**Background**
Survey firms and university labs want to map embankments, quarries and woodland by laser from the air. We sell instruments to them from a catalogue and need a quadcopter drone that carries a spinning lidar. One operator brings it in a car, flies several short flights and drives on.

**Goals**
- Carry 2 kg of payload, including a 32-channel lidar: 103 mm diameter, 87 mm long, 925 g, 12 V and 10 W. Its base has one 1/4-20 thread between two 4 mm pin holes, 88.9 mm apart.
- Scan the ground across the flight path, with a clear view to 45° on each side of straight down.
- Hover for 22 minutes on 1130 W with the lidar fitted.
- Give full thrust of at least twice the weight.
- Let the operator change batteries by hand within two minutes, and take the payload off while the aircraft stands.

**Constraints**
- Catalogue size: 1120 mm between opposite motors.
- Take-off mass: 9 kg.
- Supply: 44.4 V nominal, to suit our customers' chargers.
- Packed for the car, no piece may have a side longer than 650 mm.
- At least 70 mm between the payload and level ground.
- It must survive a 3 g landing, including one where half the load comes on one corner.
- It flies in dry weather only.
- Volume: 100 a year. Cost to make: below EUR 4,000 without lidar, positioning equipment and batteries.
- We have a general workshop for metals, wood and plastics, with assembly benches, and the usual suppliers of castings, mouldings, composites, sheet work, circuit boards and finishes.

**Design reasoning**

### What the brief asks of the structure
I size for 10.2 kg, because the pieces add up to about that with a mapping unit of 1.4 kg, and report the excess over 9 kg below.

- Hover: 10.2 × 9.81 / 4 = 25 N per rotor.
- Landing at 3 g on two skids: 10.2 × 9.81 × 3 / 2 = 150 N per leg, also on one end of a skid.
- Payload at 3 g: 2 × 9.81 × 3 = 59 N.

### Layout: a wide aircraft that fits a car

| Choice | Taken | Alternative | Why it loses |
|---|---|---|---|
| Packing | Arms pull out of the frame | Arms fold beside the body | Hinged at the frame's corners, 142 mm out, front and rear arms together span about 720 mm |
| Propeller | 559 mm | 711 mm, which needs less power | Too long for the 650 mm limit |
| Lidar | Spindle level, along the flight path | Spindle upright | It sweeps the horizon, and most points miss the ground |
| Batteries | On top of the frame | Under it | A 61 mm pack there leaves 84 − 61 = 23 mm of ground clearance |
| Frame plates and arms | Aluminium | Carbon | Lighter, but each cut and drilled piece is bought-in work; the cost aim decides |

Neighbouring motors stand 792 mm apart, so the propeller tips clear each other by 233 mm. In carbon the four arm tubes would weigh about 0.24 kg instead of 0.40 kg. Skids and payload rails need no holes, so they are carbon tube bought cut to length.

### Rotors: torque needed and torque given
Each flat outrunner drives its propeller directly. At 150 rpm/V it gives 0.064 N m/A, so the controller's 28 A limit gives 1.8 N m. That turns the propeller at 5000 rpm for 61 N of thrust. Hover needs 1.8 × 25 / 61 = 0.74 N m, against 1.0 N m rated. Two 688 bearings carry the shaft; 61 N is about a tenth of one bearing's usual static rating.

The motor plate floats on eight silicone bushes, two at each screw. Flanged sleeves set their squeeze. With 2000 N/mm in all under about 0.42 kg, the motor bounces near 350 Hz. I estimate rocking at 95 Hz, not far above the rotor's 83 Hz at full speed or below the two blades' 107 Hz in hover.

### Arm roots that go together by hand
A sleeve stays in the frame, held by two blocks between the plates. The arm's root is ground to 24.9 mm for the sleeve's 24.95 mm bore. A dowel keys it, and a knurled M32 × 1 nut draws tight a cone that slopes 20° to the axis. The motor's connector mates as the arm goes home.

At full thrust the 25 × 1 mm tube sees 61 × 398 = 24.3 N m where it leaves the cone. Its ground section has a modulus of 412 mm³, so the stress is 59 MPa. The edge of the 5 mm antenna hole sees more, 3 × 61 × 208 / 435 = 88 MPa, and 36 MPa in hover. 6061-T6 yields at about 240 MPa and bears about 95 MPa in fatigue.

The two frame plates are 2 mm thick and 32 mm apart. I estimate 55 MPa in them at full thrust. That depends on how stiff the screwed joints are, so the first frame is proof-loaded.

### Legs for a landing on one skid end
Each leg is one 22 × 1 mm strut, splayed 30°, between a tee on the skid and a socket under the frame. With 150 N on a skid end, 163 mm from the strut, the strut bends with 26 N m at the socket's mouth: 25,950 / 331 = 78 MPa. The 16 × 14 mm skid sees 150 × 138 / 166 = 125 MPa beside the tee.

A level landing at 1 m/s is harder, at an estimated 210 MPa in the strut and 310 MPa in the carbon skid. That is why the struts are 7075-T6, which yields at about 480 MPa. The carbon tube's bending strength must still be had from its supplier. Posts between the frame plates lead the leg's moment into both.

### A quiet deck under the frame
Two 12 mm rails hang under the leg plate. A damper plate is clamped to them, and the deck hangs from it on eight silicone balls, centred 12 mm forward, over the mapping unit's centre of mass. If balls tear, two keeper posts catch the deck after 5 mm.

The lidar's housing has a round dowel for one pin hole and a diamond pin for the other, so variation in their 88.9 mm spacing doesn't jam the joint. The eight screws of the rail hangers' caps face down, clear of the deck's edge, and a key reaches both screws of each saddle through the deck. With only one of the two slack, a saddle could still grip its rail, so the converter sits aft of these key holes and leaves all eight open. With the leads unplugged and the sixteen screws slack, the rails slide out sideways and let the payload down.

### Pieces, materials and processes at 100 a year

| Pieces | Material | Process and what it asks |
|---|---|---|
| Frame, leg and damper plates, deck, leg cheeks | 7075-T6 | Milled from 2 mm sheet; rounded inside corners |
| Struts | 7075-T6 | Sawn tube, cross-drilled in a jig |
| Arm tubes | 6061-T6 | Sawn, slotted, drilled; root centreless ground |
| Blocks, posts, tail panel, clamps, saddles, motor plates and straps, leg roots, sockets and spacers, tees, lugs, payload housing and cover | 6061-T6 | Milled from bar, the cover from sheet |
| Sleeves, cones, nuts, propeller adapters and caps | 6061-T6 | Turned |
| Elbows, battery tray and latch, terminal guard, rail ends, antenna mounts | PA12 | Powder printed; no tool, so curved ducts are free |
| Antenna shelf | Phenolic laminate | Routed |
| Canopy | ABS | Vacuum-formed; 3° draft, rim trimmed |
| Bushes, skid caps | Silicone, EPDM | Pressed in two-plate moulds |
| Battery pads | Felt | Cut from sheet |
| Two circuit boards | FR4 | Bought etched, then fitted with parts |

Aluminium is anodised. The arm nut is hard anodised, and its thread runs in PTFE grease against galling.

### Power and wiring
Two 6S 12 Ah packs in series give 44.4 V and 533 Wh. Four motors at their limit draw 112 A. The fuse is 125 A, the battery plugs 150 A and the board terminals 180 A. Pulling either battery plug cuts all power. The motor branches have no fuses of their own and rely on the controllers' shut-off and the main fuse. Whether that fuse opens before a short overheats a branch's 14 AWG leads is still to be worked out; if not, each branch needs its own.

Phase wires run inside each arm and rise through an elbow to the motor. A slack lead crosses the dampers to a 12 V converter on the deck. The carrier board shares power and a time pulse between lidar, logger, satellite receiver and inertial unit.

Motors, propellers, lidar, electronic units, batteries, connectors, damper balls and fasteners are bought.

### Assembly and service
1. Build arms, sleeves with their blocks, and legs as units.
2. Fit arm roots, electrics and undercarriage to the lower plate, then close the upper plate.
3. Add the battery tray with its antenna shelf, then the canopy.
4. Hang the payload, push in the arms, and screw on the propellers.
5. Slide in the packs from aft and shut the latch. One wing screw frees both, with the canopy on.

### Check against the brief
- **Payload 2 kg:** to be tested; the deck is laid out for 59 N.
- **Lidar interface:** met, one 1/4-20 screw and two pins at 88.9 mm.
- **View to 45°:** met; the skids cut in from about 58°, and data beyond that must be masked.
- **22 minutes at 1130 W:** to be tested. It uses 1130 × 0.37 = 418 Wh, 78% of the packs. At 3200 rpm the shafts alone take 4 × 0.74 × 335 = 992 W, so motors and controllers must reach 88% even before the electronics draw anything; if they fall short, the mass must come down.
- **Thrust twice the weight:** met on calculation; with the full 2 kg on board the aircraft weighs 106 N, and 4 × 61 / 106 = 2.3.
- **Battery change:** by hand, met; two minutes, to be timed.
- **Payload off while standing:** met on the drawing. A key reaches all 8 + 8 = 16 clamp screws from below, the rails pass the leg bolts with 45 − 6 − 20 = 19 mm to spare, and the 186 mm deck comes out between skids 444 − 25 = 419 mm apart.
- **1120 mm between motors:** met.
- **9 kg:** missed, at an estimated 10.2 kg, or 10.8 kg with the full payload. Aluminium in place of carbon makes up part of the excess. Carbon arm tubes would save only 0.40 − 0.24 = 0.16 kg, so before release I ask the buyer whether 10.8 kg can stand; if not, frame, legs and packs must first lose 10.8 − 9 = 1.8 kg together, which will cost more. The model still has all three at their present mass.
- **44.4 V:** met.
- **Packed sides to 650 mm:** met. The body is 469 × 370 × 413 mm, an arm without its propeller 517 mm and a propeller 559 mm.
- **Ground clearance 70 mm:** met, 84 mm.
- **3 g landing:** to be tested; strut and skid are worked above for 10.2 kg, a full payload adds 6%, and the frame joints are not proven.
- **Dry weather:** met; frame and motors are open.
- **100 a year:** not shown. The processes need little tooling, but the workshop hours for two aircraft a week must be added up.
- **EUR 4,000:** not costed. In-house aluminium, printed ducts and a formed canopy serve it, but all pieces and labour must be priced before release.

The weak spots are the mass, the plates' stress at the arm roots, and the motor's rocking frequency, which needs a tap test on the first arm with its propeller screwed on. If it lies near 83 or 107 Hz, the bushes' stiffness must change.

design.py (build123d, millimetres) builds the pieces and their assembly, and ends with product, the parts list, where each made piece names the folder of its shop programs. Part 1 of 3:

FILE: design.py
"""Survey quadcopter, 1120 mm between opposite motors, with a spinning lidar under a damped deck. The nose points to -y."""
import math

from build123d import *


# ---------------------------------------------------------------- screws
# Screws in metal threads are set with medium threadlocker. Those that carry current, and the battery latch's, stand on captive spring washers instead;
# those that are worked in the field, at the canopy, the propellers and the rail clamps, are bought with a nylon patch.
CLEAR = {3: 3.4, 4: 4.5}
PITCH = {3: 0.5, 4: 0.7, 5: 0.8}
RUN_OUT = 3  # a blind hole is drilled this much deeper than its thread
DOWEL_PRESS, DOWEL_SLIP, LEAD_IN = 0.02, 3.1, 0.3  # a dowel's hole is reamed this much under size; the hole that a 3 mm dowel slips into; its mouth's chamfer

# ---------------------------------------------------------------- centre frame
PLATE = 2
ARM_Z, FRAME_GAP = 269, 32
FLOOR_Z, ROOF_Z = ARM_Z - FRAME_GAP / 2, ARM_Z + FRAME_GAP / 2
LOWER_Z, TOP_Z = FLOOR_Z - PLATE, ROOF_Z + PLATE
FRAME_SIDE, FRAME_NOSE, LOBE_R, LOBE_W = (102, 48), (56, 136), 142, 48
FRAME_TAIL, STANDOFF_AT = (56, 164), (96, 30)
POST_W, POST_T, POST_WAIST, POST_HOLE_X, POST_THREAD = 50, 8, 30, 9, 7.5
POST_Y, PANEL_Y = (end[1] - POST_T / 2 for end in (FRAME_NOSE, FRAME_TAIL))
PANEL_W, PANEL_HOLE_X = 94, 43
INLET_X, INLET_SIZE, INLET_SCREWS, INLET_POLES = 21.5, (27, 14), 23, 13  # QS8 panel socket
INLET_CUP, INLET_FLANGE, PLUG_L = 6, 2.5, 22
SWITCH_AT, SWITCH_D, SWITCH_HOLE = (0, 140), 7, 7.2
HATCH, WELL = (70, 46), 76  # the hatch bares the flight controller, the distribution board and all their plugs; the payload's outlet hangs into the well
FUSE_HATCH_Y, FUSE_HATCH = 106, (52, 40)
NOSE_SLOT, COAX_Y, COAX_HOLE, OUTLET_AT = (0, -99), 94, 12, (-30, 8)  # cable ways; each passes its lead's plug

# ---------------------------------------------------------------- arms
ARM_ANGLES = (45, 135, 225, 315)
MOTOR_R = 560
ARM_D, TUBE_WALL = 25, 1
ARM_FROM, ARM_TO = 87, MOTOR_R + 14
ARM_SEAT_D, ARM_SEAT_L = 24.9, 76  # the tube's root is ground to fit the sleeve; the nut covers the step
CLAMP_T, CLAMP_SPLIT = 10, 0.8
# Each arm slides into a sleeve that stays in the frame. A dowel keys it, its plug mates as it goes home, and the collar is a hand nut that draws its cone tight.
ARM_BLOCKS, BLOCK_W, BLOCK_HOLES, BLOCK_WAIST, BLOCK_DOWEL_L = (92, 137), 46, 37, 5, 6
SLEEVE_D, SLEEVE_FROM, SLEEVE_LIP, SLEEVE_LIP_D, SLEEVE_BORE = 28, 82, 2, 22, ARM_SEAT_D + 0.05
NOSE_D, NOSE_PITCH, NOSE_L = 32, 1, 14  # M32 x 1
THREAD_COAT = 0.1  # both threads are anodised, the nut's hard, and it is cut this much over size; they and the O-ring run in PTFE grease
CONE_ANGLE, CONE_TIP, CONE_MOUTH, CONE_D, CONE_END = 20, 26.7, 29, 30.4, 161.5
KEY_W, KEY_L = 3.05, 7.5  # slot in the arm's root
COLLAR_D, COLLAR_L, COLLAR_NOSE = 35, 24, (3, 4)
NUT_CORD, NUT_GAP, NUT_THREAD, NUT_LIP_D = 1.5, 1.2, 14, ARM_D + 0.4  # the nut squeezes an O-ring, which keeps it from creeping
ARM_PLUG_L, ARM_PLUG_NOSE = 23, (18, 11)
ANTENNA_R, ANTENNA_W, ANTENNA_DROP, ANTENNA_HOLE, TIE_AT = 352, 14, 20, 5, 7

# ---------------------------------------------------------------- motor mounts, heights above the arm's axis
PINCH_AT, PINCH_DEPTH, COLUMN_D = (6.5, 16.5), 10, 9
SADDLE_L, SADDLE_W = (2 * v + COLUMN_D for v in PINCH_AT)
STRAP_WALL, STRAP_LUG = 2, 7
# The bushes are silicone of 80 Shore A, 250 N/mm each. The motor rocks on them at 95 Hz or more and bounces at 350 Hz, above the rotor's 83 Hz and its
# blades' 167 Hz at top speed; they filter the motor's own hum.
DAMPER_AT, BUSH_D, BUSH_H, BUSH_NECK, BUSH_BORE = (18, 16), 13, 5, 9, 6
BUSH_SQUEEZE = 0.8  # a bush is moulded this much taller than it sits
EAR_Z, EAR_T, EAR_D = 19, 3, 14
FLANGE_D, FLANGE_T, DAMPER_BORE, DAMPER_EDGE = 13, 2.5, 3.2, 0.2
MOTOR_PLATE_Z, MOTOR_PLATE_T = EAR_Z + EAR_T + BUSH_H, 5
MOTOR_Z = MOTOR_PLATE_Z + MOTOR_PLATE_T
FLUTE_R, FLUTE_DEPTH, SIDE_SCREW_Z, SIDE_THREAD = 3.5, 3, 15, 6
SADDLE_DOWEL_L = 12  # pressed flush with the saddle's top, it keys the tube and the elbow in it
ELBOW_OUT, ELBOW_TOP, ELBOW_WALL, ELBOW_SPIGOT = 19, 30.5, 1.5, 18
RISER = ARM_TO + ELBOW_OUT
LAMP_D, LAMP_AT, LAMP_TILT = 5, (14.2, -7.6), 40

# ---------------------------------------------------------------- motors and propellers
MOTOR_D, MOTOR_H, MOTOR_PCD, BELL_PCD = 87, 25, 35, 22  # four M4 in the base, four M3 in the bell
SLOTS, POLES, STATOR_D, STACK_Z, STACK_H = 24, 28, 81, 7, 10
FLUX_RING_T, FLUX_RING_Z, AIR_GAP, MAGNET_W, MAGNET_H = 1.8, (2.5, 19.5), 0.35, 7, 12  # the bell's rim is a steel ring with the magnets bonded in it
FLUX_RING_R, MAGNET_Z = MOTOR_D / 2 - FLUX_RING_T, STACK_Z + (STACK_H - MAGNET_H) / 2
LEAD_NOTCH, WINDING_Z = (13, 7), 3.5  # the phase leads leave the base over the elbow's mouth
SHAFT_D, BEARING_D, BEARING_W, BEARINGS_Z = 8, 16, 5, (1.5, 12)  # 688 bearings
ADAPTER_D, ADAPTER_H, ADAPTER_SEAT, PILOT_D, PILOT_H, PROP_PCD = 31, 17, 5, 8, 4, 16
PROP_D, PROP_HUB_D, PROP_HUB_H, PROP_CAP_D, PROP_CAP_H = 559, 30, 7, 26, 4
ADAPTER_CHAMFER, HEAD_POCKET, PROP_THREAD, PROP_CAP_CHAMFER, SINK_D = 0.5, 6, 10, 1, 6.8
PILOT_FIT, SHAFT_RECESS = PILOT_D - 0.04, SHAFT_D + 0.02
PROP_Z = MOTOR_H + ADAPTER_H
PROP_ANGLES = (-38, 53, 114, 51)
BLADE = [  # radius, chord, pitch angle, thickness, leading edge ahead of the axis, its height
    (11, 18, 4, 5, 9, 2.3), (24, 28, 17, 5, 12, 5), (42, 44, 22, 4.5, 15, 6.5), (70, 53, 18, 4, 18, 8), (105, 54, 14, 3.6, 19, 9.5),
    (150, 48, 11, 3, 17, 10.5), (195, 39, 9, 2.4, 14, 11), (240, 28, 7, 1.8, 9, 11), (268, 17, 6, 1.3, 4, 11), (PROP_D / 2, 6, 6, 0.8, -3, 11)]

# ---------------------------------------------------------------- legs
LEG_SPACER, LEG_PLATE_EDGE = 6, [(124, 20), (100, 64), (60, 88), (26, 88), (12, 80)]
LEG_PLATE_Z = LOWER_Z - LEG_SPACER - PLATE
TRACK, SPLAY = 444, 30
SKID_D, SKID_L, SKID_CAP_D, SKID_CAP_L, SKID_CAP_GRIP = 16, 356, 25, 22, 15
SKID_CAP_BORE, SKID_CAP_LIP = 15.6, 3
SKID_Z = SKID_CAP_D / 2
STRUT_D, STRUT_FROM, SOCKET_AT, SOCKET_DEPTH = 22, 10, 200, 38
SOCKET_W, LEG_T, SOCKET_BOLTS, CHEEK_INSET = 30, 26, (10, 29), 2.5
ROOT_X, ROOT_L, ROOT_H, ROOT_SCREWS, ROOT_BOLTS = 101, 44, 16, (10, 7.5), 17
LEG_POST_SIZE, LEG_POST_HOLE, LEG_DOWEL_AT, LEG_DOWEL_L = (16, LEG_T), 7, (4.5, 8), 16
LEG_POST_X = FRAME_SIDE[0] - LEG_POST_SIZE[0] / 2
TEE_D, TEE_L, TEE_NECK, TEE_H, TEE_DOME, TEE_BLEND = 21, 50, 26, 36, 11, 4.8
TEE_PIN = 24

# ---------------------------------------------------------------- payload rails and deck
RAIL_D, RAIL_L, RAIL_Y, RAIL_DROP = 12, 344, 45, 13
RAIL_Z = LEG_PLATE_Z - RAIL_DROP
RAIL_CLAMP_W, RAIL_CLAMP_HOLES, RAIL_CAP_H, HANGER_X, CARRIER_X = 27, 19, 8, 90, 55
RAIL_END_D, RAIL_END_L = 15, 22
DAMPER_PLATE_Z = RAIL_Z - RAIL_DROP - PLATE
BALL_D, BALL_H, BALL_NECK, BALL_X, BALL_Y = 17, 18, 9, (64.5, 83.5), 112
DECK_Z = DAMPER_PLATE_Z - BALL_H - PLATE
DECK_X, DECK_Y = 93, 122
DAMPED_Y = -12  # the dampers' centre, over the mapping unit's centre of mass
KEEPER_X, KEEPER_L, KEEPER_HOLE, KEEPER_WASHER = 50, 25, 11, 15
CONVERTER_AT, CONVERTER_SIZE = (-60, 75), (38, 30, 16)  # aft of the key holes for the rail saddles

# ---------------------------------------------------------------- mapping unit
LIDAR_Z, LIDAR_D, LIDAR_L, WINDOW_SPAN, WINDOW_D = 138, 103, 87, (26, 70), 100
LIDAR_WASHER, LIDAR_SCREW_L, LIDAR_PLUG_AT = 1.2, 12.7, 12
LIDAR_PINS, LIDAR_THREAD, LIDAR_DEPTH = 88.9, 6.35, 7.1  # sensor base: one 1/4-20 thread between two 4 mm pin holes
LIDAR_PIN_D, LIDAR_PIN_L, DIAMOND_SHANK, DIAMOND_LAND, DIAMOND_ANGLE = 4, 10, 3, 1, 30  # a round dowel places the lidar and a diamond pin clocks it
HOUSING_TOP = DECK_Z - LIDAR_Z
HOUSING_EDGE = [(12, -54), (31, -46), (52, -17), (52, 17), (31, 46), (16, HOUSING_TOP)]
HOUSING_L, HOUSING_WALL, HOUSING_FLOOR, HOUSING_ROOF, COVER_T = 41, 2.5, 5, 14, 3
LIDAR_HOLE, HOUSING_THREAD, COVER_THREAD = 6.6, 7.5, 6.5
HOUSING_SCREWS = [(x, z) for x in (-9, 9) for z in (10, 31)]
COVER_SCREWS = [(side * x, y) for side in (-1, 1) for x, y in ((27, -41.5), (27, 42))]
COVER_SOCKETS, SOCKET_D, SOCKET_PITCH, SOCKET_THREAD, GLAND_AT = [(-13, -38), (0, -38), (13, -38)], 8, 0.75, 6, 24
CARRIER_SIZE, CARRIER_R, GNSS_SIZE, STACK_HOLES, STACK_POSTS, BOARD_T = (72, 52), 3, (71, 46), (32, 19.5), (12, 10), 1.6
CARRIER_Z = HOUSING_FLOOR + STACK_POSTS[0]
GNSS_Z = CARRIER_Z + BOARD_T + STACK_POSTS[1]
IMU_Y, IMU_SCREWS, IMU_PIN, LOGGER_Y, LOGGER_SCREWS = -22, 32, (16, -7), 24, 46
IMU_DOWEL = (IMU_PIN[0], IMU_Y + IMU_PIN[1])

# ---------------------------------------------------------------- electrics in the frame
HUB_SIZE, HUB_R, HUB_POST, HUB_HOLE, HUB_OUTLET = 100, 4, 5, (44, -24), (38, -37)
TERMINAL_AT, TERMINAL_SIZE, TERMINAL_BOSS, TERMINAL_H = (13, 42), (13, 13, 7), 9, 10
TERMINAL_PITCH, TERMINAL_PIN, TERMINAL_HOLE = 2.54, 1.13, 1.45  # the square pins' corners bite into the holes' copper
RING_LUG_D, RING_LUG_T, RING_LUG_L, BARREL_D, RING_LUG_TURN, DISC_T, MAIN_LEAD = 11, 1.5, 22, 9, 25, 1.2, 6.5  # M5 lugs on 8 AWG
OUTLET_SIZE, OUTLET_PLUG, OUTLET_POLES = (17, 16, 8.4), 12, 7.2  # XT60
OUTLET_PINS = [(HUB_OUTLET[0] - OUTLET_SIZE[0] / 2 + 2, HUB_OUTLET[1] + side * OUTLET_POLES / 2) for side in (-1, 1)]
TERMINAL_PINS = [(TERMINAL_PITCH * (u - 1.5), TERMINAL_PITCH * (v - 1.5)) for u in range(4) for v in range(4)]
HUB_TOP = FLOOR_Z + HUB_POST + BOARD_T
FUSED_AT = (12, -43)
SENSE_AT, SENSE_PORT = (27, 26), (6, 22)  # the board's outlet for the voltage lead; the sensor's input, beside its middle and above its foot
ESC_R, ESC_SIZE, ESC_SCREWS, KEY_HOLE = 70, (30, 46, 12), 34, 7  # their screws come out through the leg plate
PILOT_SIZE, PILOT_PAD, PORT_SIZE, PORT_PITCH, PORT_Y = (44, 60, 15), 3, (8, 4.5, 4), 11, 24
REGULATOR_AT, REGULATOR_SIZE, MODULE_SCREWS = (21, -110), (30, 20, 10), 20
INNER_POLE, OUTER_POLE = INLET_X - INLET_POLES / 2, INLET_X + INLET_POLES / 2
SENSOR_AT, SENSOR_SIZE, SENSOR_WINDOW = (OUTER_POLE, COAX_Y), (18, 14, 25), 12
FUSE_Y, FUSE_SIZE, FUSE_BOLTS, FUSE_TAB, HOLDER_SIZE, HOLDER_WALL, HOLDER_SCREWS = 112, (41, 12, 7), 30, 0.8, (46, 18, 20), 2, 10  # MIDI fuse
FUSE_SEAT = FRAME_GAP / 2 - BARREL_D / 2 - FUSE_TAB
RADIO_AT, RADIO_SIZE, SMA_X, SMA_D, SMA_PITCH, SMA_L = (33, -103), (36, 22, 9), 10, 6.35, 0.706, 5

# ---------------------------------------------------------------- batteries and canopy
# Each pack slides from aft into its own bay, against a felt pad at the front and under one in each hoop; a latch bar shuts both bays.
PACK_SIZE, PACK_X, PACK_BACK = (72, 191, 61), 41, 114
PACK_PLAY, PAD_SIZE, PAD_T, PAD_SQUEEZE = 0.5, (56, 18), 3, 0.5
TRAY_FLOOR, RUNNER, TRAY_LIP, TRAY_FRONT, TRAY_EAR = 2.5, (5, 2), 12, (3, 28), 5
FLOOR_WINDOWS_Y, FLOOR_WINDOW, TRUSS_PANELS, TRUSS_BAR = (-49, -1, 47), (56, 42, 8), ((-73, -5), (5, 75), (81, 102)), 4
HOOP_Y, HOOP_W, HOOP_SIDE, HOOP_ROOF = (-8, 104), 20, 2, 3
PACK_Z, PACK_Y = TOP_Z + TRAY_FLOOR + RUNNER[1], PACK_BACK - PACK_SIZE[1] / 2
BAY_IN, BAY_OUT = (PACK_X + side * (PACK_SIZE[0] / 2 + PACK_PLAY) for side in (-1, 1))
BAY_FRONT, BAY_ROOF = PACK_BACK - PACK_SIZE[1] - PAD_T + PAD_SQUEEZE, PACK_Z + PACK_SIZE[2] + PAD_T - PAD_SQUEEZE
SHELF_Z = BAY_ROOF + HOOP_ROOF
TRAY_SCREWS, CLINCH_HOLE = [(85, -32), (-85, -32), (48, 120), (-48, 120)], 4.2
SHELF_SCREWS, INSERT_L = [(0, -78), (0, 0), (0, 109)], {3: 6, 4: 8}
LATCH_SIZE, LATCH_Z, LATCH_GROOVE, WING_SCREW_L, WAVE_T = (48, 8, 8), 322, 2, 20, 0.5
PULL_Z, PULL_W, PULL_LOOP, PULL_T = PACK_Z + 21, 20, (26, 22), 1.5
COMPASS_Y, COMPASS_D, PATCH_Y, PATCH_D = -40, 50, 44, 58
LUG_SIZE, LUG_HOLES, LUG_SCREW_Z, LUG_TOE = (20, 8, 12), 12, 7.5, (3.5, 1.8)
NOSE_LUG, NOSE_LUG_TURN, TAIL_LUG = (53, -129.3), 6, (25, 120.3)
GROMMET_HOLE, GROMMET_LIP, EYELET_D, EYELET_L = 6, 1.5, 4, 4  # the screw tightens on the eyelet
CANOPY_WALL, CANOPY_FOOT, CANOPY_TOP, CROWN_Y = 1.5, 284, 413, 27
CANOPY_DRAFT = 3
CANOPY_SIDES = [(97.5, 8), (165, 5.6), (105, 14)]  # flank, nose and tail: reach from the crown at the foot, and fullness of the shoulder
CANOPY_PLAN = 5.4  # fullness of the plan at the foot; it rounds to an ellipse at the crown
CANOPY_RIM = [(-100, 289), (-86, 294), (-30, 322), (30, 349), (60, 358), (128, 362)]
SCOOP_Y, SCOOP_Z, SCOOP_X, SCOOP_R, SCOOP_DRAFT, VENT_D = (-110, -28), 360, (98, 82), 2.5, 4, 4

BASE = (Align.CENTER, Align.CENTER, Align.MIN)
TOP = (Align.CENTER, Align.CENTER, Align.MAX)


def turned(point, angle):
    c, s = math.cos(math.radians(angle)), math.sin(math.radians(angle))
    return (point[0] * c - point[1] * s, point[0] * s + point[1] * c, *point[2:])


def corners(x, y):
    return [(x, y), (-x, y), (-x, -y), (x, -y)]


def both_sides(points):
    """A closed outline from its right half, listed upward."""
    return [*points, *((-x, y) for x, y in reversed(points))]


def four_quarters(points):
    """A closed outline from its first quarter, listed anticlockwise."""
    return both_sides([*((x, -y) for x, y in reversed(points)), *points])


def block_holes(radius):
    return [turned((radius, side * BLOCK_HOLES / 2), angle) for angle in ARM_ANGLES for side in (1, -1)]


def rail_holes(x):
    return [(cx, cy + side * RAIL_CLAMP_HOLES / 2) for cx, cy in corners(x, RAIL_Y) for side in (1, -1)]


def root_holes(outward):
    return [(side * (ROOT_X + outward * ROOT_SCREWS[0]), y * ROOT_SCREWS[1]) for side in (1, -1) for y in (1, -1)]


def pair(at, pitch):
    return [(at[0] - pitch / 2, at[1]), (at[0] + pitch / 2, at[1])]


def mirrored(at):
    return [at, (-at[0], at[1])]


INNER_BOLTS, OUTER_BOLTS = (block_holes(r) for r in ARM_BLOCKS)
BLOCK_DOWELS = [turned((r, 0), angle) for r in ARM_BLOCKS for angle in ARM_ANGLES]
LEG_DOWELS = corners(LEG_POST_X + LEG_DOWEL_AT[0], LEG_DOWEL_AT[1])
POST_HOLES = mirrored((POST_HOLE_X, -POST_Y)) + mirrored((PANEL_HOLE_X, PANEL_Y))
HOLDER_HOLES = pair((0, FUSE_Y), HOLDER_SCREWS)
TERMINALS = [Pos(x, y) * Rot(0, 0, -math.copysign(RING_LUG_TURN, x)) for x, y in mirrored(TERMINAL_AT)]  # each lug points along y
HUB_HOLES = [turned(HUB_HOLE, 90 * k) for k in range(4)]
ESC_HOLES = [turned((ESC_R, side * ESC_SCREWS / 2), 90 * k) for k in range(4) for side in (1, -1)]
REGULATOR_HOLES = [hole for at in mirrored(REGULATOR_AT) for hole in pair(at, MODULE_SCREWS)]
LUGS = [  # each faces the canopy with its -y side
    *(Pos(x, y, TOP_Z) * Rot(0, 0, math.copysign(NOSE_LUG_TURN, x)) for x, y in mirrored(NOSE_LUG)),
    *(Pos(x, y, SHELF_Z + PLATE) * Rot(0, 0, 180) for x, y in mirrored(TAIL_LUG))]
NOSE_LUG_HOLES, TAIL_LUG_HOLES = ([tuple((lug * Pos(*hole)).position)[:2] for lug in lugs for hole in pair((0, 0), LUG_HOLES)] for lugs in (LUGS[:2], LUGS[2:]))
BALLS = [(x, DAMPED_Y + y) for column in BALL_X for x, y in corners(column, BALL_Y)]
KEEPERS = [(side * KEEPER_X, DAMPED_Y + side * BALL_Y) for side in (-1, 1)]
PATCH_HOLES = pair((0, PATCH_Y), 2 * MODULE_SCREWS)
MOTOR_HOLES = [turned((MOTOR_PCD / 2, 0), 90 * k) for k in range(4)]
BELL_HOLES = [turned((BELL_PCD / 2, 0), 45 + 90 * k) for k in range(4)]
PROP_HOLES = pair((0, 0), PROP_PCD)
LIDAR_PIN_HOLES = LIDAR_DOWEL, DIAMOND_PIN = pair((0, 0), LIDAR_PINS)
UNIT_HOLES = pair((0, IMU_Y), IMU_SCREWS) + pair((0, LOGGER_Y), LOGGER_SCREWS)
LEG = Pos(TRACK / 2, 0, SKID_Z) * Rot(0, -SPLAY, 0)  # z runs up the strut from the skid's axis


def on_leg(across, along):
    """A point beside the strut, as x and z from the middle of the leg root's top."""
    at = (LEG * Pos(across, 0, along)).position
    return at.X - ROOT_X, at.Z - LEG_PLATE_Z


def rounded(points, radius):
    with BuildSketch() as sketch:
        Polygon(*points, align=None)
        fillet(sketch.vertices(), radius)
    return sketch.sketch


def spun(points):
    """A solid of revolution about z from (radius, z) corners."""
    with BuildPart() as part:
        with BuildSketch(Plane.XZ):
            Polygon(*points, align=None)
        revolve(axis=Axis.Z)
    return part.part


def blind_thread(d, depth):
    """The room of a tapped hole that goes down from z = 0."""
    core = (d - PITCH[d]) / 2
    return spun([(0, 0), (0, -depth - RUN_OUT), (core, -depth - RUN_OUT), (core, -depth), (d / 2, -depth), (d / 2, 0)])


def lead_in(d, size=LEAD_IN):
    """The chamfer at the mouth of a hole that goes down from z = 0."""
    return spun([(0, 0), (d / 2 + size, 0), (d / 2, -size), (0, -size)])


def flat_piece(outline, holes, windows=(), thickness=PLATE):
    """A routed plate. holes: {diameter: places}; windows: placed sketches."""
    with BuildPart() as part:
        with BuildSketch():
            add(outline)
            for window in windows:
                add(window, mode=Mode.SUBTRACT)
            for d, places in holes.items():
                with Locations(*places):
                    Circle(d / 2, mode=Mode.SUBTRACT)
        extrude(amount=thickness)
    return part.part


def windows(places, width, height, radius):
    return [Pos(*at) * RectangleRounded(width, height, radius) for at in places]


# ================================================================ plates
def frame_outline():
    lobe = [turned((LOBE_R, side * LOBE_W / 2), 45) for side in (-1, 1)]
    nose = [(x, -y) for x, y in reversed([FRAME_SIDE, *lobe, FRAME_NOSE])]
    return rounded(both_sides([*nose, FRAME_SIDE, *lobe, FRAME_TAIL]), 4)


def lobe_windows():
    return [Rot(0, 0, angle) * window for angle in ARM_ANGLES for window in windows([(sum(ARM_BLOCKS) / 2, 0)], 25, 28, 6)]


def make_lower_plate():
    screws = INNER_BOLTS + OUTER_BOLTS + POST_HOLES + corners(*STANDOFF_AT) + HUB_HOLES + ESC_HOLES + REGULATOR_HOLES + HOLDER_HOLES
    holes = {CLEAR[3]: screws, CLEAR[4]: root_holes(-1), DOWEL_SLIP: BLOCK_DOWELS + LEG_DOWELS, COAX_HOLE: [(0, COAX_Y)]}
    vents = windows([turned((ESC_R, 0), 90 * k) for k in range(4)], 20, 20, 5) + windows([SWITCH_AT], 76, 22, 6)
    return flat_piece(frame_outline(), holes, windows([(0, 0)], WELL, WELL, 8) + vents + lobe_windows())


def make_upper_plate():
    screws = INNER_BOLTS + OUTER_BOLTS + POST_HOLES + corners(*STANDOFF_AT) + NOSE_LUG_HOLES
    openings = [rounded(four_quarters([HATCH, HATCH[::-1]]), 6), *windows([(0, FUSE_HATCH_Y)], *FUSE_HATCH, 5), *windows([NOSE_SLOT], 22, 22, 5), *lobe_windows()]
    return flat_piece(frame_outline(), {CLEAR[3]: screws, CLEAR[4]: root_holes(-1), CLINCH_HOLE: TRAY_SCREWS, SWITCH_HOLE: [SWITCH_AT]}, openings)


def make_leg_plate():
    holes = {CLEAR[3]: INNER_BOLTS + rail_holes(HANGER_X), CLEAR[4]: root_holes(-1) + root_holes(1), DOWEL_SLIP: LEG_DOWELS, KEY_HOLE: ESC_HOLES}
    return flat_piece(rounded(four_quarters(LEG_PLATE_EDGE), 6), holes, windows([(0, 0)], 116, 108, 16))


def make_damper_plate():
    edge = [(68, 64), (DECK_X, BALL_Y - 14), (DECK_X, DECK_Y), (40, DECK_Y), (22, 72)]
    holes = {CLEAR[3]: rail_holes(CARRIER_X), BALL_NECK: BALLS, KEEPER_HOLE: KEEPERS}
    return flat_piece(Pos(0, DAMPED_Y) * rounded(four_quarters(edge), 6), holes, windows([(0, DAMPED_Y)], 84, 96, 12))


def make_deck():
    edge = [(80, 80), (DECK_X, BALL_Y - 14), (DECK_X, DECK_Y), (40, DECK_Y), (22, 82)]
    holes = {CLEAR[3]: pair(CONVERTER_AT, MODULE_SCREWS) + KEEPERS, CLEAR[4]: [(-x, z) for x, z in HOUSING_SCREWS], BALL_NECK: BALLS,
             KEY_HOLE: rail_holes(CARRIER_X)}  # a key reaches both screws of each rail saddle from below
    openings = windows([(0, -42)], 96, 52, 12) + windows(mirrored((44, 14)), 36, 28, 8) + windows(mirrored((OUTLET_AT[0], 54)), 18, 18, 8)
    return flat_piece(Pos(0, DAMPED_Y) * rounded(four_quarters(edge), 6), holes, openings)


def make_battery_pad():
    with BuildPart() as part:
        with BuildSketch():
            RectangleRounded(*PAD_SIZE, 3)
        extrude(amount=PAD_T)
    return part.part


def make_antenna_shelf():
    front, back = SHELF_SCREWS[0][1] - 6, TAIL_LUG[1] + LUG_SIZE[1] / 2
    edge = [(10, front), (28, -56), (32, 44), (36, back - 30), (38, back)]
    return flat_piece(rounded(both_sides(edge), 4), {CLEAR[3]: SHELF_SCREWS + TAIL_LUG_HOLES + PATCH_HOLES, COAX_HOLE: [(0, COAX_Y)]})


def make_leg_cheek():
    half, mouth = ROOT_L / 2, SOCKET_AT + CHEEK_INSET
    edge = [(-half, -0.5), (-half, -ROOT_H), on_leg(-SOCKET_W / 2, mouth), on_leg(SOCKET_W / 2 - CHEEK_INSET, mouth),
            on_leg(SOCKET_W / 2 - CHEEK_INSET, SOCKET_AT + 26), (half, -ROOT_H + 1), (half, -0.5)]
    bolts = mirrored((ROOT_BOLTS, -ROOT_H / 2)) + [on_leg(0, SOCKET_AT + along) for along in SOCKET_BOLTS]
    return flat_piece(rounded(edge, 2), {CLEAR[3]: bolts})


# ================================================================ tubes
def tube(d, length, wall_holes=(), cross_holes=()):
    """Along x from 0. wall_holes: (x, diameter, 1 above or -1 below); cross_holes: (x, diameter), along y."""
    with BuildPart() as part:
        with BuildSketch(Plane.YZ):
            Circle(d / 2)
            Circle(d / 2 - TUBE_WALL, mode=Mode.SUBTRACT)
        extrude(amount=length)
        for x, hole, side in wall_holes:
            with Locations((x, 0, side * d / 2)):
                Cylinder(hole / 2, d / 2, mode=Mode.SUBTRACT)
        for x, hole in cross_holes:
            with Locations((x, 0, 0)):
                Cylinder(hole / 2, 2 * d, rotation=(90, 0, 0), mode=Mode.SUBTRACT)
    return part.part


ARM_HOLES = [(ANTENNA_R - ARM_FROM, ANTENNA_HOLE, -1), (MOTOR_R - ARM_FROM, DOWEL_SLIP, 1)]
STRUT_L = SOCKET_AT + SOCKET_DEPTH - STRUT_FROM
STRUT_HOLES = [(TEE_PIN - STRUT_FROM, DOWEL_SLIP), *((SOCKET_AT + along - STRUT_FROM, CLEAR[3]) for along in SOCKET_BOLTS)]


def make_arm_tube():
    with BuildPart() as part:
        add(tube(ARM_D, ARM_TO - ARM_FROM, wall_holes=ARM_HOLES))
        with BuildSketch(Plane.YZ):
            Circle(ARM_D)
            Circle(ARM_SEAT_D / 2, mode=Mode.SUBTRACT)
        extrude(amount=ARM_SEAT_L, mode=Mode.SUBTRACT)
        with BuildSketch():
            SlotOverall(2 * KEY_L, KEY_W)
        extrude(amount=-ARM_D, mode=Mode.SUBTRACT)
    return part.part


def make_strut():
    return tube(STRUT_D, STRUT_L, cross_holes=STRUT_HOLES)


def make_skid():
    return tube(SKID_D, SKID_L)


def make_rail():
    return tube(RAIL_D, RAIL_L)


# ================================================================ clamps and frame blocks
def clamp_half(bore, height, width, pitch, hole):
    """The tube lies along x through the origin; the half stands above it."""
    with BuildPart() as part:
        with BuildSketch(Plane.YZ):
            with Locations((0, CLAMP_SPLIT / 2)):
                Rectangle(width, height - CLAMP_SPLIT / 2, align=(Align.CENTER, Align.MIN))
            Circle(bore / 2, mode=Mode.SUBTRACT)
        extrude(amount=CLAMP_T / 2, both=True)
        chamfer(part.edges().filter_by(Axis.X).group_by(Axis.Z)[-1], 0.8)
        with Locations((0, pitch / 2, height), (0, -pitch / 2, height)):
            Hole(hole / 2)
    return part.part


def make_rail_clamp_base():
    return clamp_half(RAIL_D, RAIL_DROP, RAIL_CLAMP_W, RAIL_CLAMP_HOLES, 3)


def make_rail_clamp_cap():
    return clamp_half(RAIL_D, RAIL_CAP_H, RAIL_CLAMP_W, RAIL_CLAMP_HOLES, CLEAR[3])


def make_rail_saddle():  # its screws come from below, through the damper plate
    return clamp_half(RAIL_D, RAIL_DROP, RAIL_CLAMP_W, RAIL_CLAMP_HOLES, CLEAR[3])


def make_rail_saddle_cap():
    return clamp_half(RAIL_D, RAIL_CAP_H, RAIL_CLAMP_W, RAIL_CLAMP_HOLES, 3)


def make_arm_block():  # the sleeve is bonded in two of them
    with BuildPart() as part:
        with BuildSketch(Plane.YZ):
            Rectangle(BLOCK_W, FRAME_GAP)
            Circle(SLEEVE_D / 2, mode=Mode.SUBTRACT)
            with Locations(*mirrored((BLOCK_W / 2 + 1, 0))):
                Circle(BLOCK_WAIST, mode=Mode.SUBTRACT)
        extrude(amount=CLAMP_T / 2, both=True)
        with Locations(Pos(CLAMP_T / 2, 0, 0) * Rot(0, 90, 0)):
            add(lead_in(SLEEVE_D, 0.5), mode=Mode.SUBTRACT)
        Cylinder((3 - DOWEL_PRESS) / 2, FRAME_GAP, align=TOP, mode=Mode.SUBTRACT)
        with Locations(Rot(0, 0, 0), Rot(180, 0, 0)):
            with Locations((0, BLOCK_HOLES / 2, FRAME_GAP / 2), (0, -BLOCK_HOLES / 2, FRAME_GAP / 2)):
                add(blind_thread(3, POST_THREAD), mode=Mode.SUBTRACT)
    return part.part


def cone_at(d):
    """How far from the aircraft's middle the arm's cone has that diameter."""
    return LOBE_R + NOSE_L - (CONE_MOUTH - d) / 2 / math.tan(math.radians(CONE_ANGLE))


SLEEVE_L, SLEEVE_FIT, SLEEVE_KEY = LOBE_R + NOSE_L - SLEEVE_FROM, SLEEVE_D - 0.05, ARM_BLOCKS[0] - SLEEVE_FROM
CONE_FROM, CONE_BORE = cone_at(CONE_TIP), ARM_SEAT_D + 0.1
NUT_FROM, NUT_L, NUT_CORE = LOBE_R + NUT_GAP, COLLAR_L - NUT_GAP, NOSE_D - NOSE_PITCH


def make_arm_sleeve():  # its threaded nose stops on the outer block, and its lip carries the arm's socket
    r, nose, bore, shoulder = SLEEVE_FIT / 2, NOSE_D / 2, SLEEVE_BORE / 2, SLEEVE_L - NOSE_L
    with BuildPart() as part:
        add(spun([(SLEEVE_LIP_D / 2, 0), (r - 0.5, 0), (r, 0.5), (r, shoulder), (nose, shoulder), (nose, SLEEVE_L - 0.7), (nose - 0.7, SLEEVE_L), (CONE_MOUTH / 2, SLEEVE_L),
                  (bore, cone_at(SLEEVE_BORE) - SLEEVE_FROM), (bore, SLEEVE_LIP), (SLEEVE_LIP_D / 2, SLEEVE_LIP)]))
        with BuildSketch(Plane.YZ):
            with Locations((0, SLEEVE_KEY)):
                Circle((3 - DOWEL_PRESS) / 2)  # the key dowel is pressed through block and sleeve before their bond sets
        extrude(amount=SLEEVE_D, mode=Mode.SUBTRACT)
    return part.part


def make_arm_cone():  # bonded on the tube while the arm is home in its sleeve
    bore, length = CONE_BORE / 2, CONE_END - CONE_FROM
    return spun([(bore, 0), (CONE_TIP / 2, 0), (CONE_D / 2, cone_at(CONE_D) - CONE_FROM), (CONE_D / 2, length), (bore + LEAD_IN, length), (bore, length - LEAD_IN)])


def make_arm_nut():
    """The collar at the arm's root, captive behind the cone; knurled."""
    r, core, lip, seat = COLLAR_D / 2, NUT_CORE / 2, NUT_LIP_D / 2, CONE_END - NUT_FROM
    return spun([(NOSE_D / 2, 0), (r, 0), (r, NUT_L - COLLAR_NOSE[1]), (r - COLLAR_NOSE[0], NUT_L), (lip + LEAD_IN, NUT_L), (lip, NUT_L - LEAD_IN), (lip, seat), (core, seat),
                 (core, NUT_THREAD), (NOSE_D / 2, NUT_THREAD)])


def make_nose_post():
    bite = FRAME_GAP / 2 - 3
    with BuildPart() as part:
        with BuildSketch(Plane.XZ):
            Rectangle(POST_W, FRAME_GAP)
            with Locations((POST_WAIST / 2 + bite, 0), (-POST_WAIST / 2 - bite, 0)):
                Circle(bite, mode=Mode.SUBTRACT)
            with Locations((0, 8.5), (0, -8.5)):
                SlotOverall(9, 4, rotation=90, mode=Mode.SUBTRACT)
        extrude(amount=POST_T / 2, both=True)
        with Locations(Rot(0, 0, 0), Rot(180, 0, 0)):
            with Locations((POST_HOLE_X, 0, FRAME_GAP / 2), (-POST_HOLE_X, 0, FRAME_GAP / 2)):
                add(blind_thread(3, POST_THREAD), mode=Mode.SUBTRACT)
    return part.part


INLET_HOLES = corners(INLET_X, INLET_SCREWS / 2)


def make_tail_panel():
    with BuildPart() as part:
        with BuildSketch(Plane.XZ):
            Rectangle(PANEL_W, FRAME_GAP)
            with Locations(*mirrored((INLET_X, 0))):
                RectangleRounded(INLET_SIZE[0] + 0.4, INLET_SIZE[1] + 0.4, 2.7, mode=Mode.SUBTRACT)
            with Locations(*INLET_HOLES):
                Circle(1.5, mode=Mode.SUBTRACT)
            Circle(SOCKET_D / 2, mode=Mode.SUBTRACT)
            with Locations((0, INLET_SCREWS / 2), (0, -INLET_SCREWS / 2)):
                SlotOverall(30, 4, mode=Mode.SUBTRACT)
        extrude(amount=POST_T / 2, both=True)
        with Locations(Rot(0, 0, 0), Rot(180, 0, 0)):
            with Locations((PANEL_HOLE_X, 0, FRAME_GAP / 2), (-PANEL_HOLE_X, 0, FRAME_GAP / 2)):
                add(blind_thread(3, POST_THREAD), mode=Mode.SUBTRACT)
    return part.part


def make_canopy_lug():  # its face is cut back to clear the canopy's curve; the canopy's rim rests on its toe with the screw holes in line
    half, depth = LUG_SIZE[0] / 2, LUG_SIZE[1] / 2
    with BuildPart() as part:
        extrude(rounded(both_sides([(half / 3, -depth - LUG_TOE[0]), (half, -1), (half, depth)]), 1.5), amount=LUG_TOE[1])
        extrude(rounded(both_sides([(half / 2, -depth), (half, 0), (half, depth)]), 1.5), amount=LUG_SIZE[2])
        with Locations(*pair((0, 0), LUG_HOLES)):
            Hole(1.5)
        with Locations((0, 0, LUG_SCREW_Z)):
            Cylinder(1.5, LUG_SIZE[1], rotation=(90, 0, 0), mode=Mode.SUBTRACT)
    return part.part


# ================================================================ battery bays
def make_battery_tray():
    side, front, high, roof = BAY_OUT + HOOP_SIDE, BAY_FRONT - TRAY_FRONT[0], SHELF_Z - TOP_Z, BAY_ROOF - TOP_Z
    low, top, back = TRAY_LIP - 3, roof - 1, PACK_BACK + LATCH_GROOVE
    forward = (Align.CENTER, Align.MIN, Align.MIN)
    with BuildPart() as part:
        with BuildSketch():
            Polygon(*both_sides([(side, front), (side, PACK_BACK)]), align=None)
            with Locations(*mirrored((TRAY_SCREWS[0][0] - TRAY_EAR, TRAY_SCREWS[0][1]))):
                SlotOverall(4 * TRAY_EAR, 2 * TRAY_EAR)
            with Locations(*mirrored((TRAY_SCREWS[2][0], TRAY_SCREWS[2][1] - TRAY_EAR))):
                SlotOverall(4 * TRAY_EAR, 2 * TRAY_EAR, rotation=90)
            for window in windows([at for y in FLOOR_WINDOWS_Y for at in mirrored((PACK_X, y))], *FLOOR_WINDOW):
                add(window, mode=Mode.SUBTRACT)
            with Locations(*TRAY_SCREWS):
                Circle(CLEAR[3] / 2, mode=Mode.SUBTRACT)
        extrude(amount=TRAY_FLOOR)
        with Locations(*(at for x in (BAY_IN + RUNNER[0] / 2, BAY_OUT - RUNNER[0] / 2) for at in mirrored((x, front)))):
            Box(RUNNER[0], PACK_BACK - front, PACK_Z - TOP_Z, align=forward)
        with Locations(*mirrored((side - HOOP_SIDE / 2, front))):
            Box(HOOP_SIDE, PACK_BACK - front, TRAY_LIP, align=forward)
        with Locations((0, front)):
            Box(2 * side, *TRAY_FRONT, align=forward)
        for y in HOOP_Y:
            with BuildSketch(Plane.XZ.offset(-y)):
                add(rounded(both_sides([(side, -high), (side, high)]), HOOP_ROOF))
                Rectangle(2 * BAY_OUT, 2 * roof, mode=Mode.SUBTRACT)
                Rectangle(4 * side, 2 * high, align=(Align.CENTER, Align.MAX), mode=Mode.SUBTRACT)
            extrude(amount=HOOP_W / 2, both=True)
        with BuildSketch(Plane.YZ):  # the divider is a truss that spans the hatch
            Polygon((front, 0), (back, 0), (back, high), (front, high), align=None)
            (a, b), (c, d), (e, f) = TRUSS_PANELS
            for window in ([(a, low), (b - TRUSS_BAR, low), (a, top - 3)], [(b, low + 3), (b, top), (a + TRUSS_BAR, top)], [(c, low + 3), (d - TRUSS_BAR, top), (c, top)],
                           [(c + TRUSS_BAR, low), (d, low), (d, top - 3)], [(e, low), (f, low), (f, top), (e, top)]):
                add(rounded(window, 2), mode=Mode.SUBTRACT)
            with Locations((back, LATCH_Z - TOP_Z)):
                Rectangle(2 * LATCH_GROOVE, LATCH_SIZE[1] + 0.3, mode=Mode.SUBTRACT)
        extrude(amount=BAY_IN, both=True)
        with Locations((0, COAX_Y, roof)):
            Cylinder(COAX_HOLE + 1, HOOP_ROOF, align=BASE)
        with Locations((0, COAX_Y, 0)):
            Cylinder(COAX_HOLE / 2, high, align=BASE, mode=Mode.SUBTRACT)
        with Locations((0, COAX_Y, high)):
            Hole(COAX_HOLE / 2 + GROMMET_LIP + 0.5, GROMMET_LIP + 0.5)
        with Locations(*INNER_BOLTS):  # the heads of the block screws locate it
            Cylinder(3.1, TRAY_FLOOR, align=BASE, mode=Mode.SUBTRACT)
        with Locations(*((x, y, high) for x, y in SHELF_SCREWS)):
            Hole(2, INSERT_L[3] + 2)
        with Locations(Pos(0, PACK_BACK, LATCH_Z - TOP_Z) * Rot(-90, 0, 0)):
            Hole(2.5, INSERT_L[4] + 5)
        for x, _ in mirrored((PACK_X, 0)):  # lead-in at each bay's mouth
            with BuildSketch(Plane.XZ.offset(1 - PACK_BACK)):
                with Locations((x, (PACK_Z + BAY_ROOF) / 2 - TOP_Z)):
                    Rectangle(BAY_OUT - BAY_IN, BAY_ROOF - PACK_Z)
            extrude(amount=-1 - LATCH_GROOVE, taper=-15, mode=Mode.SUBTRACT)
    return part.part


def make_battery_latch():  # lies in the divider's groove behind both packs; with its wing screw backed off three turns it turns upright and lets them pass
    with BuildPart() as part:
        Box(*LATCH_SIZE, align=BASE)
        fillet(part.edges().filter_by(Axis.Z), 2)
        chamfer(part.edges().group_by(Axis.Z)[0], 0.5)
        with Locations((0, 0, LATCH_SIZE[2])):
            Hole(CLEAR[4] / 2)
    return part.part


def make_terminal_guard():  # keeps the two main lugs from turning and insulates them from the speed controller below
    floor, inside = TERMINAL_H - TERMINAL_SIZE[2] - 0.2, BARREL_D + 0.4
    with BuildPart() as part:
        with BuildSketch():
            with Locations((0, TERMINAL_AT[1])):
                SlotOverall(2 * TERMINAL_AT[0] + TERMINAL_SIZE[0], TERMINAL_SIZE[1])
            with Locations(*TERMINALS):
                Rectangle(inside + 3, RING_LUG_L + 2, align=(Align.CENTER, Align.MIN))
                Circle(TERMINAL_BOSS / 2 + 0.15, mode=Mode.SUBTRACT)
        extrude(amount=floor)
        with Locations(*(lug * Pos(x, BARREL_D) for lug in TERMINALS for x, _ in mirrored((inside / 2 + 0.75, 0)))):
            Box(1.5, RING_LUG_L + 2 - BARREL_D, floor + BARREL_D - 2, align=(Align.CENTER, Align.MIN, Align.MIN))
    return part.part


# ================================================================ motor mount
def pinch_outline():
    with BuildSketch() as sketch:
        RectangleRounded(SADDLE_L, SADDLE_W, COLUMN_D / 2)
        with Locations(*((0, side * (SADDLE_W / 2 - FLUTE_DEPTH + FLUTE_R)) for side in (1, -1))):
            Circle(FLUTE_R, mode=Mode.SUBTRACT)
    return sketch.sketch


SIDE_SCREWS = [Rot(0, 0, turn) * Pos(0, SADDLE_W / 2 - FLUTE_DEPTH, SIDE_SCREW_Z) * Rot(-90, 0, 0) for turn in (0, 180)]  # accessory threads, closed by set screws


def make_motor_saddle():
    with BuildPart() as part:
        extrude(Pos(0, 0, CLAMP_SPLIT / 2) * pinch_outline(), amount=EAR_Z - CLAMP_SPLIT / 2)
        with BuildSketch(Plane.XY.offset(EAR_Z)):
            RectangleRounded(2 * DAMPER_AT[0] + EAR_D, 2 * DAMPER_AT[1] + EAR_D, EAR_D / 2)
            with Locations(*mirrored((DAMPER_AT[0] + EAR_D / 2, 0))):
                Circle(DAMPER_AT[1] - EAR_D / 2, mode=Mode.SUBTRACT)
            with Locations(*corners(*DAMPER_AT)):
                Circle(BUSH_NECK / 2, mode=Mode.SUBTRACT)
        extrude(amount=EAR_T)
        Cylinder(ARM_D / 2, 2 * SADDLE_L, rotation=(0, 90, 0), mode=Mode.SUBTRACT)
        Cylinder((3 - DOWEL_PRESS) / 2, 2 * MOTOR_Z, mode=Mode.SUBTRACT)  # dowel that clocks the mount on the tube
        with Locations((0, 0, EAR_Z + EAR_T)):
            add(lead_in(3), mode=Mode.SUBTRACT)
        with Locations(*(place * Pos(0, 0, 1) for place in SIDE_SCREWS)):
            add(blind_thread(3, SIDE_THREAD + 1), mode=Mode.SUBTRACT)
        with Locations(Pos(0, 0, CLAMP_SPLIT / 2) * Rot(180, 0, 0)):
            with Locations(*corners(*PINCH_AT)):
                add(blind_thread(3, PINCH_DEPTH), mode=Mode.SUBTRACT)
    return part.part


def make_motor_strap():
    with BuildPart() as part:
        with BuildSketch(Plane.YZ) as side:
            Circle(ARM_D / 2 + STRAP_WALL)
            Rectangle(SADDLE_W, 2 * STRAP_LUG)
            fillet([v for v in side.vertices() if abs(v.X) < ARM_D / 2 + 1], 1.3)
            Circle(ARM_D / 2, mode=Mode.SUBTRACT)
            with Locations((0, -CLAMP_SPLIT / 2)):
                Rectangle(2 * SADDLE_W, ARM_D, align=(Align.CENTER, Align.MIN), mode=Mode.SUBTRACT)
        extrude(amount=COLUMN_D / 2, both=True)
        with Locations((0, PINCH_AT[1]), (0, -PINCH_AT[1])):
            Hole(CLEAR[3] / 2)
    return part.part


def make_motor_plate():
    with BuildPart() as part:
        with BuildSketch():
            RectangleRounded(2 * DAMPER_AT[0] + BUSH_D, 2 * DAMPER_AT[1] + BUSH_D, BUSH_D / 2)
            Circle(9, mode=Mode.SUBTRACT)
            with Locations(*corners(*DAMPER_AT)):
                Circle(1.5, mode=Mode.SUBTRACT)
            with Locations(*MOTOR_HOLES):
                Circle(CLEAR[4] / 2, mode=Mode.SUBTRACT)
        extrude(amount=MOTOR_PLATE_T)
    return part.part


def make_damper_bush():
    with BuildPart() as part:
        Cylinder(BUSH_D / 2, BUSH_H + BUSH_SQUEEZE, align=BASE)
        fillet(part.edges().sort_by(Axis.Z)[-1], 1)
        Cylinder(BUSH_NECK / 2, EAR_T / 2, align=TOP)
        Hole(BUSH_BORE / 2)
    return part.part


DAMPER_L = 2 * BUSH_H + EAR_T


def make_damper_sleeve():  # sets the squeeze of the two bushes
    r, bore = BUSH_BORE / 2, DAMPER_BORE / 2
    return spun([(bore, -FLANGE_T), (FLANGE_D / 2, -FLANGE_T), (FLANGE_D / 2, 0), (r, 0), (r, DAMPER_L - DAMPER_EDGE), (r - DAMPER_EDGE, DAMPER_L), (bore, DAMPER_L)])


def elbow_body(wall):
    """From the tube's end, turning up to the motor: x, z, tilt, half depth, half width of each section."""
    r = ARM_D / 2
    rows = [(0, 0, 0, r, r), (5, 0.2, 8, r, r), (11.5, 2.6, 34, 11.4, 11.6), (17, 9.5, 64, 8.4, 10.2), (ELBOW_OUT, 19, 86, 7.2, 9.2), (ELBOW_OUT, ELBOW_TOP, 90, 7, 9)]
    with BuildPart() as part:
        for x, z, tilt, depth, width in rows:
            way = turned((1, 0), tilt)
            with BuildSketch(Plane((x, 0, z), x_dir=(0, 1, 0), z_dir=(way[0], 0, way[1]))):
                Ellipse(width - wall, depth - wall - 0.01)
        loft()
    return part.part


LAMP = Pos(LAMP_AT[0], 0, LAMP_AT[1]) * Rot(0, 180 - LAMP_TILT, 0)  # z points out of the elbow


def make_arm_elbow():
    """Plugs the tube and leads the phase wires up to the motor; the slot in its spigot slides over the saddle's dowel."""
    bore = ARM_D / 2 - TUBE_WALL - 0.1
    with BuildPart() as part:
        add(elbow_body(0))
        with BuildSketch(Plane.YZ):
            Circle(bore)
        extrude(amount=-ELBOW_SPIGOT)
        chamfer(part.edges().sort_by(Axis.X)[0], 0.4)
        add(elbow_body(ELBOW_WALL + 0.9), mode=Mode.SUBTRACT)
        with BuildSketch(Plane.YZ):
            Circle(bore - ELBOW_WALL)
        extrude(amount=-ELBOW_SPIGOT, mode=Mode.SUBTRACT)
        with BuildSketch():
            with Locations((-ELBOW_SPIGOT, 0)):
                SlotOverall(2 * (ELBOW_SPIGOT - ARM_TO + MOTOR_R + 2), DOWEL_SLIP + 0.1)
        extrude(amount=bore + 1, mode=Mode.SUBTRACT)
        with Locations(LAMP):
            Cylinder(LAMP_D / 2 + 0.1, 12, mode=Mode.SUBTRACT)
    return part.part

def make_antenna_mount():
    with BuildPart() as part:
        with BuildSketch(Plane.YZ.offset(-6)):
            with Locations((0, -ANTENNA_DROP)):
                Rectangle(ANTENNA_W, 11, align=(Align.CENTER, Align.MIN))
            Circle(ARM_D / 2 + 0.05, mode=Mode.SUBTRACT)
        extrude(amount=16)
        with Locations((0, 0, -ANTENNA_DROP)):  # its spigot locates it in the tube's hole, and lines that for the lead
            Cylinder(ANTENNA_HOLE / 2 - 0.1, ANTENNA_DROP - ARM_D / 2 + TUBE_WALL + 0.5, align=BASE)
            Cylinder(3.2, 5.5, align=BASE, mode=Mode.SUBTRACT)
        Hole(1.2)
    return part.part


def make_propeller_adapter():
    recess = SHAFT_RECESS / 2
    with BuildPart() as part:
        Cylinder(ADAPTER_D / 2, ADAPTER_H, align=BASE)
        chamfer(part.edges().filter_by(GeomType.CIRCLE), ADAPTER_CHAMFER)
        with Locations((0, 0, ADAPTER_H)):
            Cylinder(PILOT_FIT / 2, PILOT_H, align=BASE)
            chamfer(part.edges().sort_by(Axis.Z)[-1], ADAPTER_CHAMFER)
            with Locations(*BELL_HOLES):
                CounterBoreHole(CLEAR[3] / 2, HEAD_POCKET / 2, ADAPTER_H - ADAPTER_SEAT)
            with Locations(*PROP_HOLES):
                add(blind_thread(3, PROP_THREAD), mode=Mode.SUBTRACT)
        add(spun([(0, 0), (recess + ADAPTER_CHAMFER, 0), (recess, ADAPTER_CHAMFER), (recess, PILOT_H), (0, PILOT_H)]), mode=Mode.SUBTRACT)
    return part.part


def make_propeller_cap():
    with BuildPart() as part:
        Cylinder(PROP_CAP_D / 2, PROP_CAP_H, align=BASE)
        chamfer(part.edges().sort_by(Axis.Z)[-1], PROP_CAP_CHAMFER)
        with Locations((0, 0, PROP_CAP_H)):
            with Locations(*PROP_HOLES):
                CounterSinkHole(CLEAR[3] / 2, SINK_D / 2, counter_sink_angle=90)
    return part.part


# ================================================================ legs
def make_leg_root():
    with BuildPart() as part:
        with BuildSketch():
            RectangleRounded(ROOT_L, LEG_T, 1.5)
            with Locations(*corners(*ROOT_SCREWS)):
                Circle(2, mode=Mode.SUBTRACT)
        extrude(amount=-ROOT_H)
        with Locations((ROOT_BOLTS, 0, -ROOT_H / 2), (-ROOT_BOLTS, 0, -ROOT_H / 2)):
            Cylinder(CLEAR[3] / 2, LEG_T, rotation=(90, 0, 0), mode=Mode.SUBTRACT)
    return part.part


def leg_block(height, dowel_hole):
    """Stands over the leg root's inner screws, which clamp it from the upper plate down."""
    with BuildPart() as part:
        with BuildSketch():
            RectangleRounded(*LEG_POST_SIZE, 3)
            with Locations(*((x - LEG_POST_X, y) for x, y in root_holes(-1) if x > 0)):
                Circle(CLEAR[4] / 2, mode=Mode.SUBTRACT)
            with Locations((2, 0)):
                Circle(LEG_POST_HOLE / 2, mode=Mode.SUBTRACT)
            with Locations(LEG_DOWEL_AT, (LEG_DOWEL_AT[0], -LEG_DOWEL_AT[1])):
                Circle(dowel_hole / 2, mode=Mode.SUBTRACT)
        extrude(amount=height)
    return part.part


def make_leg_post():  # leads the leg's moment into both frame plates
    return leg_block(FRAME_GAP, DOWEL_SLIP)


def make_leg_spacer():  # its two dowels locate leg plate, lower plate and post
    return leg_block(LEG_SPACER, 3 - DOWEL_PRESS)


SOCKET_BORE = STRUT_D + 0.2  # leaves a bond line on the largest drawn tube
SOCKET_H = (-ROOT_H - on_leg(0, SOCKET_AT)[1]) / math.cos(math.radians(SPLAY))


def make_leg_socket():
    """The strut is bonded in it, and its mitred top bears on the leg root."""
    half, mitre = SOCKET_W / 2, SOCKET_W / 2 * math.tan(math.radians(SPLAY))
    with BuildPart() as part:
        with BuildSketch(Plane.XZ):
            Polygon((-half, 0), (half, 0), (half, SOCKET_H - mitre), (-half, SOCKET_H + mitre), align=None)
            with Locations(*((0, along) for along in SOCKET_BOLTS)):
                Circle(CLEAR[3] / 2, mode=Mode.SUBTRACT)
        extrude(amount=LEG_T / 2, both=True)
        r = SOCKET_BORE / 2
        add(spun([(0, 0), (r + 0.5, 0), (r, 0.5), (r, SOCKET_DEPTH), (0, SOCKET_DEPTH)]), mode=Mode.SUBTRACT)
    return part.part


TEE_BORE = SKID_D + 0.1


def tee_body():
    with BuildPart() as part:
        with BuildSketch(Plane.YZ):
            with BuildLine():
                Polyline((0, TEE_DOME - TEE_NECK / 2), (0, TEE_H), (TEE_NECK / 2, TEE_H), (TEE_NECK / 2, TEE_DOME))
                RadiusArc((TEE_NECK / 2, TEE_DOME), (0, TEE_DOME - TEE_NECK / 2), TEE_NECK / 2)
            make_face()
        revolve(axis=Axis.Z)
        Cylinder(TEE_D / 2, TEE_L, rotation=(90, 0, -90))
        fillet(part.edges().filter_by(GeomType.BSPLINE), TEE_BLEND)
    return part.part


def make_tee():
    """Strut and skid are bonded in it; a pin clocks the strut. It bears the leg's whole load on one end of the skid."""
    with BuildPart() as part:
        add(tee_body())
        Cylinder(TEE_BORE / 2, TEE_L, rotation=(90, 0, 0), mode=Mode.SUBTRACT)
        with Locations(Pos(0, TEE_L / 2, 0) * Rot(-90, 0, 0)):
            add(lead_in(TEE_BORE, 0.5), mode=Mode.SUBTRACT)
        with Locations((0, 0, TEE_H)):
            Hole(SOCKET_BORE / 2, TEE_H - STRUT_FROM)
            add(lead_in(SOCKET_BORE, 0.5), mode=Mode.SUBTRACT)
        with Locations((0, 0, TEE_PIN)):
            Cylinder((3 - DOWEL_PRESS) / 2, 2 * TEE_NECK, rotation=(90, 0, 0), mode=Mode.SUBTRACT)
    return part.part


def make_skid_cap():
    with BuildPart() as part:
        Cylinder(SKID_CAP_D / 2, SKID_CAP_L, align=BASE)
        fillet(part.edges().sort_by(Axis.Z)[-1], 6)
        fillet(part.edges().sort_by(Axis.Z)[0], SKID_CAP_LIP)
        Cylinder(SKID_CAP_BORE / 2, SKID_CAP_GRIP, align=BASE, mode=Mode.SUBTRACT)
    return part.part


def rail_end():
    """A cup over the rail's end, which lies at the origin with the rail along +x."""
    with BuildPart() as part:
        with BuildSketch(Plane.YZ.offset(-3)):
            Circle(RAIL_END_D / 2)
        extrude(amount=RAIL_END_L)
        chamfer(part.edges().sort_by(Axis.X)[0], 1.5)
    return part.part


def make_rail_grip():
    with BuildPart() as part:
        add(rail_end())
        with BuildSketch(Plane.YZ):
            Circle(RAIL_D / 2 + 0.1)
        extrude(amount=RAIL_END_L, mode=Mode.SUBTRACT)
    return part.part


def make_rail_eye():
    """A finger tab with an eye for the flag that is pulled before flight."""
    with BuildPart() as part:
        add(rail_end())
        with BuildSketch(Plane.XZ):
            add(rounded([(-8, -11), (0, -11), (1, -4), (15, -4), (13, 14), (4, 12), (-7, -2)], 2))
            with Locations((-4, -7)):
                Circle(1.5, mode=Mode.SUBTRACT)
        extrude(amount=2.5, both=True)
        with BuildSketch(Plane.YZ):
            Circle(RAIL_D / 2 + 0.1)
        extrude(amount=RAIL_END_L, mode=Mode.SUBTRACT)
    return part.part


# ================================================================ canopy
def dome(wall):
    """The canopy's outside, or with a wall the room inside it, which is a little fuller to keep the wall even at the corners."""
    height, lean = CANOPY_TOP - CANOPY_FOOT - wall, math.tan(math.radians(CANOPY_DRAFT))
    rays = [turned((1, 0), 10 * k + 90) for k in range(36)]
    with BuildPart() as part:
        for step in (*range(16, 0, -1), 0.1):
            rise = 1 - (step / 16) ** 2
            half, front, back = ((reach - wall - lean * height * rise) * math.sqrt(1 - rise ** (fullness * (1 + wall / 120))) for reach, fullness in CANOPY_SIDES)
            power = 2 + (CANOPY_PLAN + wall / 20 - 2) * math.sqrt(1 - rise ** 1.7)
            plan = [Vector(half * c, (front + back) / 2 * s) * (abs(c) ** power + abs(s) ** power) ** (-1 / power) for c, s in rays]
            middle = Vector(0, CROWN_Y + (back - front) / 2, CANOPY_FOOT + height * rise)
            add(Face(Wire([Edge.make_spline([middle + point for point in plan], periodic=True, parameters=list(range(37)))])))
        loft()
    return part.part


def scoop(wall):
    """The cooling scoop in each shoulder."""
    with BuildPart() as part:
        with BuildSketch(Plane.XY.offset(SCOOP_Z - wall)):
            Polygon((SCOOP_X[0] - wall, SCOOP_Y[0]), (120, SCOOP_Y[0]), (120, SCOOP_Y[1] + wall), (SCOOP_X[1] - wall, SCOOP_Y[1] + wall), align=None)
        extrude(amount=50, taper=-SCOOP_DRAFT)
        fillet([edge for edge in part.edges() if edge.bounding_box().min.X < SCOOP_X[1] + 1 and edge.bounding_box().min.Z < SCOOP_Z + 1], SCOOP_R + wall)
        mirror(about=Plane.YZ)
    return part.part


def canopy_body(wall):
    with BuildPart() as part:
        add(dome(wall))
        add(scoop(1.1 * wall), mode=Mode.SUBTRACT)
        skin = part.faces().sort_by(SortBy.AREA)[-1]
        fillet([edge for edge in skin.edges() if abs(edge.center().X) > SCOOP_X[1] / 2], SCOOP_R - wall)
    return part.part


GROMMET_H = 2 * GROMMET_LIP + CANOPY_WALL
CANOPY_SCREWS = [lug * Pos(0, -LUG_SIZE[1] / 2, LUG_SCREW_Z) * Rot(90, 0, 0) for lug in LUGS]  # on the lug's face, z along the screw, outward
VENTS = [Pos(side * (SCOOP_X[1] + VENT_D), SCOOP_Y[1] + 2 * CANOPY_WALL, SCOOP_Z + VENT_D + 1) * Rot(0, 0, side * 10) * Rot(90, 0, 0) for side in (1, -1)]
